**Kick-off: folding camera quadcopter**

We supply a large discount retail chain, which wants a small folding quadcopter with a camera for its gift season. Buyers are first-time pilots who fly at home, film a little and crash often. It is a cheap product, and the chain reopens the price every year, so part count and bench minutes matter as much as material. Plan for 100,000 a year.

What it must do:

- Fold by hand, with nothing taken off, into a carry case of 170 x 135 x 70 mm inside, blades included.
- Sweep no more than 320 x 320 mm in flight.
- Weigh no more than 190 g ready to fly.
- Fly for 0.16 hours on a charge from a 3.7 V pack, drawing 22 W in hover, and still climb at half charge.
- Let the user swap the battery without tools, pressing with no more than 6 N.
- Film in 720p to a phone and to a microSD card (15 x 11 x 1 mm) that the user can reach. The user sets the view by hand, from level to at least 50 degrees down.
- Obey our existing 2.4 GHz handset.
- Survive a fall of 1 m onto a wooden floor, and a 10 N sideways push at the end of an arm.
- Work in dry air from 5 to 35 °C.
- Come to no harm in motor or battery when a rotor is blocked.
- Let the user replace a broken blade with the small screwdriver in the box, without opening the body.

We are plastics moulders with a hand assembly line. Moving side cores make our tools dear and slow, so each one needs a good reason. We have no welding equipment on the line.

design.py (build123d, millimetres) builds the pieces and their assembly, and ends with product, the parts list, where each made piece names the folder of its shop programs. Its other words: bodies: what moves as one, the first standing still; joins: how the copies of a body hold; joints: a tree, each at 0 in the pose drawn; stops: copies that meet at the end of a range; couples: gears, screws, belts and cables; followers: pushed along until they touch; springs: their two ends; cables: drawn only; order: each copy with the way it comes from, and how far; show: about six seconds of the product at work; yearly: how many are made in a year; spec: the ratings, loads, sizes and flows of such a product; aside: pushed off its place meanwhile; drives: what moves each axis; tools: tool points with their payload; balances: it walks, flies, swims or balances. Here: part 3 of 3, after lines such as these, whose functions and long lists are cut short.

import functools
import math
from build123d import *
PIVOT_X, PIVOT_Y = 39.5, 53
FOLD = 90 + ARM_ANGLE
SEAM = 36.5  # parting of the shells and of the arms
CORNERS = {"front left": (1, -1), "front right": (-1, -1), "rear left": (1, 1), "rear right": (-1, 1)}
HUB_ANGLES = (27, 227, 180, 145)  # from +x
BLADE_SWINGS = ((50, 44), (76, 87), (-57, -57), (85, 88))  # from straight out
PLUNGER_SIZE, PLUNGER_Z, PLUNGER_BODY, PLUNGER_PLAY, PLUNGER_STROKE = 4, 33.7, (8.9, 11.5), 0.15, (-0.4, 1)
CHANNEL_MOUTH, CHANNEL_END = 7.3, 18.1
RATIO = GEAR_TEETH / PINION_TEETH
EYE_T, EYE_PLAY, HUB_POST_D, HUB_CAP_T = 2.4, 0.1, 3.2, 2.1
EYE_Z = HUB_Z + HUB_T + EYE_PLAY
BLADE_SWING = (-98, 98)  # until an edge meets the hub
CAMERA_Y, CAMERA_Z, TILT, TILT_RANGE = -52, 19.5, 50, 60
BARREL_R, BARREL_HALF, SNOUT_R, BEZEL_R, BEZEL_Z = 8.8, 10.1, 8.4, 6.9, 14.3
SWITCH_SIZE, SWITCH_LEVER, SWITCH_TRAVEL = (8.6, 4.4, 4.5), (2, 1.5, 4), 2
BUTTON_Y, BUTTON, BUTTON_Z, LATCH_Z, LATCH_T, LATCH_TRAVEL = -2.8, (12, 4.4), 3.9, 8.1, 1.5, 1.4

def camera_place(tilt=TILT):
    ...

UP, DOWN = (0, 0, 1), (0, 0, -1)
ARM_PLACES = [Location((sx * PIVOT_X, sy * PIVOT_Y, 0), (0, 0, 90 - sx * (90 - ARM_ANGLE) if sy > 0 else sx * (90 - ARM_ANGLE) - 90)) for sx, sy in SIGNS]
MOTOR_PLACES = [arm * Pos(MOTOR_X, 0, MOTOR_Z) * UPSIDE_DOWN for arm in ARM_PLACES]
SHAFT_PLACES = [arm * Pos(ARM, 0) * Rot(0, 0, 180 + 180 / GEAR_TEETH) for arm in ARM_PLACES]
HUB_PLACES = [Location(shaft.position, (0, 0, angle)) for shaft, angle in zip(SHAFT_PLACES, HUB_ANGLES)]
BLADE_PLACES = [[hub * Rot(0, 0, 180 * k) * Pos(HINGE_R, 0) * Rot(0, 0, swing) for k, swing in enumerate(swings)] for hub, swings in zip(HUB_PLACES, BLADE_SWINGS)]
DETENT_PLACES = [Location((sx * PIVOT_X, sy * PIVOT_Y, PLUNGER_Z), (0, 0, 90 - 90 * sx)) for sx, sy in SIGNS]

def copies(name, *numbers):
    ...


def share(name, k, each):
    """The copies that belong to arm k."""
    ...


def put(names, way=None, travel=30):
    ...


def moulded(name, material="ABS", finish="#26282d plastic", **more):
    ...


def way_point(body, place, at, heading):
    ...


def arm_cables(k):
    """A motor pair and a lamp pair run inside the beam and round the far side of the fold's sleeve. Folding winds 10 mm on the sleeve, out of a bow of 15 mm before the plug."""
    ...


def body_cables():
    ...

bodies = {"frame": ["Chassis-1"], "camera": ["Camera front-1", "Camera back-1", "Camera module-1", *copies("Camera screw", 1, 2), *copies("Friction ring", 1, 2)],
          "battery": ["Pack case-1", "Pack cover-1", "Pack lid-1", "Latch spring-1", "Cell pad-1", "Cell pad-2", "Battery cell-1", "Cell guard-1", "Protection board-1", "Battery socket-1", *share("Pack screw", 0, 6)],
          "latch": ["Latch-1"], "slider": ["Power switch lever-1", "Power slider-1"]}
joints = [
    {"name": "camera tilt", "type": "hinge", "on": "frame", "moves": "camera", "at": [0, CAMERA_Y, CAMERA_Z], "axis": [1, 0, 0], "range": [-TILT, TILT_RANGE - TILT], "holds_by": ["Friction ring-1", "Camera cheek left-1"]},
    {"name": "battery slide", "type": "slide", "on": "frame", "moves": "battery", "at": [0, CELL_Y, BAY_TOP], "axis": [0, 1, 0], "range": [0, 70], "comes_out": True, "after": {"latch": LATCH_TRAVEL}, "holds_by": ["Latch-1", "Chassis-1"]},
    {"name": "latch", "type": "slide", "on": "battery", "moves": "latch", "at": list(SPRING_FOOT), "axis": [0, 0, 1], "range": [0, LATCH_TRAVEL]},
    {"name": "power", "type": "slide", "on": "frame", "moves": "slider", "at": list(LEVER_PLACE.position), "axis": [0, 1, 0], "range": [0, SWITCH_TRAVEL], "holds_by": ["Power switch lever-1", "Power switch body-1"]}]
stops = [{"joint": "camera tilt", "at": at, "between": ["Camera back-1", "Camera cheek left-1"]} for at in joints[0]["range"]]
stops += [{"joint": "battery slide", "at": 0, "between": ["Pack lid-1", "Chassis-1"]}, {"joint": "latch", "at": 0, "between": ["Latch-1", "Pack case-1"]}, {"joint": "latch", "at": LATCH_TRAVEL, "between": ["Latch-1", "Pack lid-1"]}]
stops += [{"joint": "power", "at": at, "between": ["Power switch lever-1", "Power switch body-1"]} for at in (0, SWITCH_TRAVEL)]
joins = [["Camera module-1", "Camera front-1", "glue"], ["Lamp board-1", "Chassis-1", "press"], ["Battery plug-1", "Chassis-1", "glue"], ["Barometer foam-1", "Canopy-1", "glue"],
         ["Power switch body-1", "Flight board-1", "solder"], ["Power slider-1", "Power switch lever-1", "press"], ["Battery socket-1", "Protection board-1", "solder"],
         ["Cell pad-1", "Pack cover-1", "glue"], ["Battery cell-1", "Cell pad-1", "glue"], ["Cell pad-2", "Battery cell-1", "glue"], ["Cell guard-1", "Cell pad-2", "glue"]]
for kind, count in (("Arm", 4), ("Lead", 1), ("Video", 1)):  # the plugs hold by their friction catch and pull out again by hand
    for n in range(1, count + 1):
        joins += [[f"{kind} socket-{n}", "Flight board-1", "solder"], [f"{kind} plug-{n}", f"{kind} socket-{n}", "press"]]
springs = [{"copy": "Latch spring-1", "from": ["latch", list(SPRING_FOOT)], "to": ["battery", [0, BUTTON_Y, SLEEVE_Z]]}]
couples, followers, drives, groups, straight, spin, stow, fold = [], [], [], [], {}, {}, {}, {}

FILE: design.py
for k, (corner, (sx, sy)) in enumerate(CORNERS.items()):
    one = lambda name: f"{name}-{k + 1}"
    arm_frame = f"{'Arm frame' if sx == sy else 'Arm frame mirrored'}-{k // 2 + 1}"
    arm, rotor, motor, detent = (f"{corner} {word}" for word in ("arm", "rotor", "motor", "detent"))
    blades = share("Propeller blade CCW" if sx == sy else "Propeller blade CW", k // 2, 2)
    bodies[arm] = [arm_frame, *map(one, ("Arm cover", "Pod cap", "Pod LED", "Motor can")), *share("Bush", k, 2), *share("Arm screw", k, 3), *share("Cap screw", k, 3)]
    bodies[rotor] = [*map(one, ("Rotor shaft", "Main gear", "Rotor hub", "Hub cap", "Cross screw")), *share("Hub screw", k, 2)]
    bodies[motor], bodies[detent] = [one("Motor shaft"), one("Pinion")], [one("Detent plunger")]
    heel, end = (list((DETENT_PLACES[k] * Pos(-r, 0)).position) for r in (PLUNGER_BODY[1], CHANNEL_END))
    joints += [{"name": f"{corner} fold", "type": "hinge", "on": "frame", "moves": arm, "at": [sx * PIVOT_X, sy * PIVOT_Y, SEAM], "axis": [0, 0, -sx * sy], "range": [0, FOLD], "after": stow, "holds_by": [one("Detent plunger"), arm_frame]},
               {"name": detent, "type": "slide", "on": "frame", "moves": detent, "at": heel, "axis": [-sx, 0, 0], "range": list(PLUNGER_STROKE)},  # its working stroke: inward, only the spring stops it
               {"name": rotor, "type": "hinge", "on": arm, "moves": rotor, "at": list(SHAFT_PLACES[k].position + (0, 0, SEAM)), "axis": list(UP)},
               {"name": motor, "type": "hinge", "on": arm, "moves": motor, "at": list(MOTOR_PLACES[k].position), "axis": list(UP)}]
    stops += [{"joint": f"{corner} fold", "at": at, "between": [arm_frame, "Chassis-1"]} for at in (0, FOLD)]
    followers.append({"joint": detent, "between": [one("Detent plunger"), arm_frame], "toward": -1})
    springs.append({"copy": one("Detent spring"), "from": [detent, heel], "to": ["frame", end]})
    for n, (blade, place, swing) in enumerate(zip(blades, BLADE_PLACES[k], BLADE_SWINGS[k])):
        name = f"{corner} blade {n + 1}"
        bodies[name], straight[name] = [blade], -swing
        # a blade swings freely: spinning throws it straight, and at rest it stays where it is left
        joints.append({"name": name, "type": "hinge", "on": rotor, "moves": name, "at": list(place.position + (0, 0, EYE_Z + EYE_T / 2)), "axis": list(UP),
                       "range": sorted(sx * sy * limit - swing for limit in BLADE_SWING), "holds_by": "load"})
    joins += [[one(a), b, "press"] for a, b in (("Pinion", one("Motor shaft")), ("Main gear", one("Rotor shaft")), ("Motor can", arm_frame))]
    joins.append([one("Pod LED"), arm_frame, "glue"])
    joins += [[name, arm_frame, "press"] for name in share("Bush", k, 2)]
    couples.append({"follows": motor, "drive": rotor, "ratio": -RATIO, "between": [one("Pinion"), one("Main gear")]})
    # The motor has 0.61 mN m per A, 0.21 A idle and 0.41 ohm. It is rated at 1.5 A lasting, and at the controller's limit of 2 A at peak.
    drives.append({"joint": rotor, "by": [one("Motor can"), one("Motor shaft")], "rated": 0.005, "peak": 0.0068, "speed": 6000 * 6})
    lower, upper = share("Bush", k, 2)
    groups += [{"group": motor, "steps": [put([one("Motor can"), one("Motor shaft")]), put(one("Pinion"), DOWN, 8)]},
               {"group": detent, "steps": [put(one("Detent plunger")), put(one("Detent spring"), (-sx, 0, 0), 5)]},
               {"group": f"{corner} shaft", "steps": [put(one("Rotor shaft")), put(one("Main gear"), UP)]},
               {"group": arm, "steps": [put(arm_frame), put(lower, DOWN, 8), put(upper, UP, 8), put(one("Pod LED"), UP, 20), put(f"@{motor}", UP), put(one("Arm cover"), UP), put(share("Arm screw", k, 3), DOWN, 15),
                                        put(f"@{corner} shaft", DOWN), put(one("Pod cap"), DOWN), put(share("Cap screw", k, 3), DOWN, 15)]}]
    groups.append({"group": rotor, "steps": [put(one("Hub cap")), put(blades, DOWN, 12), put(one("Rotor hub"), DOWN, 15), put(share("Hub screw", k, 2), DOWN, 15)]})
    spin[rotor], fold[f"{corner} fold"] = sx * sy * 1440, FOLD
    # for folding, both blades lie side by side along the arm
    stow.update({rotor: round((ARM_PLACES[k].orientation.Z + 270 - HUB_ANGLES[k]) % 360 - 180, 1), **{f"{corner} blade {n + 1}": 90 - 180 * n - swing for n, swing in enumerate(BLADE_SWINGS[k])}})

look = way_point("camera", camera_place(), (0, 0, BEZEL_Z), UP)
back = [-v for v in look[2]]
MOTOR = "coreless motor 8.5 x 20, shaft 1, 3.7 V, 58000 rpm"
SWITCH = "slide switch SPDT, 8.6 x 4.4, 2 mm travel, lever 4"
ARM_ABS = "ABS, heat-resistant"  # good for about 100 °C, as the motor's can may reach 85
product = {
    "name": "Folding camera quadcopter drone",
    "yearly": 100000,
    "pieces": {
        **moulded("Chassis"), **moulded("Canopy"), **moulded("Nose lens", "PC", "clear"), **moulded("Detent plunger", "acetal (POM)", "black plastic"),
        **moulded("Arm frame", ARM_ABS), **moulded("Arm frame mirrored", ARM_ABS), **moulded("Arm cover", ARM_ABS), **moulded("Pod cap", "PC", "#34363c plastic"),  # the cap is smoked, and its lamp shines through
        **moulded("Pinion", "acetal (POM)", "white plastic"), **moulded("Main gear", "acetal (POM)", "white plastic"), **moulded("Rotor hub"), **moulded("Hub cap"),
        **moulded("Propeller blade CCW", "PP"), **moulded("Propeller blade CW", "PP"),
        **moulded("Camera front"), **moulded("Camera back"), **moulded("Camera cheek left"), **moulded("Camera cheek right"), **moulded("Power slider"),
        **moulded("Pack case"), **moulded("Pack cover"), **moulded("Pack lid"), **moulded("Latch"),
        "Rotor shaft": {"folder": "rotor_shaft", "material": "stainless steel 304", "finish": "steel"},
        **{name: {"folder": name.lower().replace(" ", "_"), "material": "stainless steel 304", "finish": "steel"} for name in ("Latch spring", "Detent spring")},
        **{name: {"folder": name.lower().replace(" ", "_"), "material": "foam", "finish": "black foam"} for name in ("Cell pad", "Barometer foam")},
        "Cell guard": {"folder": "cell_guard", "material": "PC", "finish": "black plastic"},
        **{name: {"folder": name.lower().replace(" ", "_"), "material": "FR4", "finish": mask}
           for name, mask in (("Flight board", "green"), ("Video board", "black"), ("Lamp board", "white"), ("Protection board", "green"))},
        "Shell screw": {"bought": "TAPPING 1.7x6", "finish": "blackened steel"},
        **{name: {"bought": "TAPPING 1.4x4", "finish": "blackened steel"} for name in ("Arm screw", "Cap screw", "Camera screw", "Cheek screw", "Board screw", "Pack screw")},
        "Hub screw": {"bought": "TAPPING 1.4x4", "finish": "nickel"},
        "Cross screw": {"bought": "TAPPING 1.2x5", "finish": "blackened steel"},
        "Motor can": {"bought": MOTOR, "material": "steel, nickel plated", "finish": "nickel", "grams": 5.47},
        "Motor shaft": {"bought": MOTOR, "material": "stainless steel", "finish": "steel", "grams": 0.18},
        "Bush": {"bought": "sintered bronze bush 2 x 4 x 3", "material": "sintered bronze", "finish": "bronze", "grams": 0.19},
        "Pod LED": {"bought": "LED 3", "finish": "clear"},
        "Friction ring": {"bought": "ORING 4x1", "material": "rubber NBR", "finish": "black rubber"},
        "Camera module": {"bought": "camera module 1280 x 720 with lens and 24-way ribbon, 2.8 V 0.15 W", "material": "plastic and glass", "finish": "#1c2340 plastic", "grams": 0.7},
        "Battery cell": {"bought": "lithium polymer pouch cell 803048, 3.7 V, 1.1 Ah, 25 C", "material": "foil pouch, lithium polymer", "finish": "silver foil", "grams": 21},
        "Battery plug": {"bought": "blade battery plug, 3 poles, pitch 2.5, 10 A", "material": "PA6 and brass", "finish": "black plastic", "grams": 0.5},
        "Battery socket": {"bought": "blade battery socket, 3 poles, pitch 2.5, 10 A", "material": "PA6 and brass", "finish": "black plastic", "grams": 0.7},
        **{f"{kind} {part}": {"bought": f"JST PH {part}, {ways} ways, 2 A", "material": "PA6", "finish": "white plastic", "grams": 0.05 * ways} for kind, ways in (("Arm", 4), ("Lead", 2), ("Video", 3)) for part in ("socket", "plug")},
        "Power switch body": {"bought": SWITCH, "material": "zinc steel", "finish": "zinc steel", "grams": 0.37},
        "Power switch lever": {"bought": SWITCH, "material": "pom", "finish": "black plastic", "grams": 0.04},
    },
    "bodies": bodies, "joins": joins, "joints": joints, "stops": stops, "couples": couples, "followers": followers, "springs": springs, "drives": drives,
    "tools": [{"on": "Camera front-1", "at": look[1], "payload_kg": 0}],  # it carries nothing but its own camera
    "balances": True,
    # Rails. Cell: 3.7 V, 8.5 A at most, through the protection board's 12 A fuse and MOSFETs and the blade plug to the flight board.
    #   Switched 3.7 V, 0.6 A, from a P-channel MOSFET: 3 V regulator (controller, radio, inertial sensor, barometer), lamps and video board.
    #   The power switch only pulls that MOSFET's gate down.
    #   On the video board: 3.3 V, 0.35 A for WiFi and card; 2.8 V and 1.5 V, 0.05 A each, for the camera, by its ribbon.
    # Each motor: a low-side MOSFET with flyback diode, gate pull-down and a 20 milliohm shunt, by ways 1 and 2 of its arm plug. The controller reads each shunt,
    #   holds the motor to 2 A, at the start too, and cuts all four within 0.2 s when one takes the limit at under half throttle (a blocked rotor).
    # Each pod LED, 15 mA: the lamp MOSFET and a resistor, by ways 3 and 4. Nose LEDs, 30 mA: the lead plug.
    # Video board: the video plug, with supply, ground and a two-way serial line (the handset's shutter and record keys; the phone's steering, cell voltage and height).
    # There are no brakes, encoders or stop button: with the switch off, the pull-downs keep the motors still.
    "cables": [*[cable for k in range(4) for cable in arm_cables(k)], *body_cables()],
    # The camera's ribbon is plugged into the video board on the bench, and both go in through the mouth, the board first.
    "order": [
        {"group": "camera", "steps": [put("Camera front-1"), put("Camera module-1", back, 15), put("Camera back-1", back, 15), put(copies("Camera screw", 1, 2), back, 15),
                                      put("Friction ring-1", (1, 0, 0), 8), put("Friction ring-2", (-1, 0, 0), 8), put("Camera cheek left-1", (1, 0, 0)), put("Camera cheek right-1", (-1, 0, 0)), put("Cheek screw-1", (-1, 0, 0))]},
        *groups,
        {"group": "flight board", "steps": [put("Flight board-1"), put([*share("Arm socket", 0, 4), "Lead socket-1", "Video socket-1"], UP, 8), put(["Power switch body-1", "Power switch lever-1"], UP, 8),
                                            put("Power slider-1", UP, 8)]},
        {"group": "canopy", "steps": [put("Canopy-1"), put("Barometer foam-1", DOWN, 12)]},
        {"group": "protection board", "steps": [put("Protection board-1"), put("Battery socket-1", UP, 8)]},
        {"group": "lid", "steps": [put("Pack lid-1"), {"put": ["@protection board"], "path": [[0, 2.4, 0], [0, 0, -12]]}, put(copies("Pack screw", 1, 2), DOWN, 15)]},
        {"group": "battery", "steps": [put("Pack cover-1"), put("Cell pad-1", UP), put("Battery cell-1", UP), put("Cell pad-2", UP), put("Pack case-1", UP), put("Cell guard-1", UP), put("Latch-1", UP), put("Latch spring-1", UP), put("@lid", UP), put(copies("Pack screw", 3, 4, 5, 6), UP, 10)]},
        {"group": "aircraft", "steps": [
            put("Chassis-1"), {"put": ["Video board-1"], "path": [[0, 0, 2.5], [0, -60, 0]]}, put("@camera", (0, -1, 0), 35), put(copies("Cheek screw", 2, 3), UP, 15), put(copies("Board screw", 1, 2), UP), put("Battery plug-1", UP),
            *[put(f"@{corner} detent", UP, 12) for corner in CORNERS], *[put(f"@{corner} arm", UP) for corner in CORNERS], put("@flight board", UP, 15), put(copies("Board screw", 3, 4, 5), UP, 12),
            put([*copies("Arm plug", 1, 2), "Lead plug-1", "Video plug-1"], (0, -1, 0), 8), put(copies("Arm plug", 3, 4), (0, 1, 0), 8),
            put("Lamp board-1", UP, 12), put("Nose lens-1", UP, 12), put("@canopy", UP), put(share("Shell screw", 0, 8), DOWN), *[put(f"@{corner} rotor", UP, 15) for corner in CORNERS],
            *[put(f"Cross screw-{k + 1}", way_point("", hub, (0, 0, 0), (0, -1, 0))[2], 8) for k, hub in enumerate(HUB_PLACES)]]},
        put("@battery"), {**put("@aircraft", (0, -1, 0), 80), "aside": {"Latch-1": [0, 0, LATCH_TRAVEL]}}],
    "show": [{"move": {"power": SWITCH_TRAVEL, "camera tilt": -TILT, **straight}, "seconds": 1}, {"light": True, "seconds": 0.2},
             {"move": {**spin, "camera tilt": TILT_RANGE - TILT}, "seconds": 2.5, "steady": True},
             {"move": {name: angle + spin.get(name, 0) for name, angle in stow.items()}, "seconds": 0.8}, {"move": fold, "seconds": 1.2}, {"move": dict.fromkeys(fold, 0), "seconds": 1}],
    "spec": {"grams": 161, "volts": 3.7, "watts": 22, "run_hours": 0.16},
}
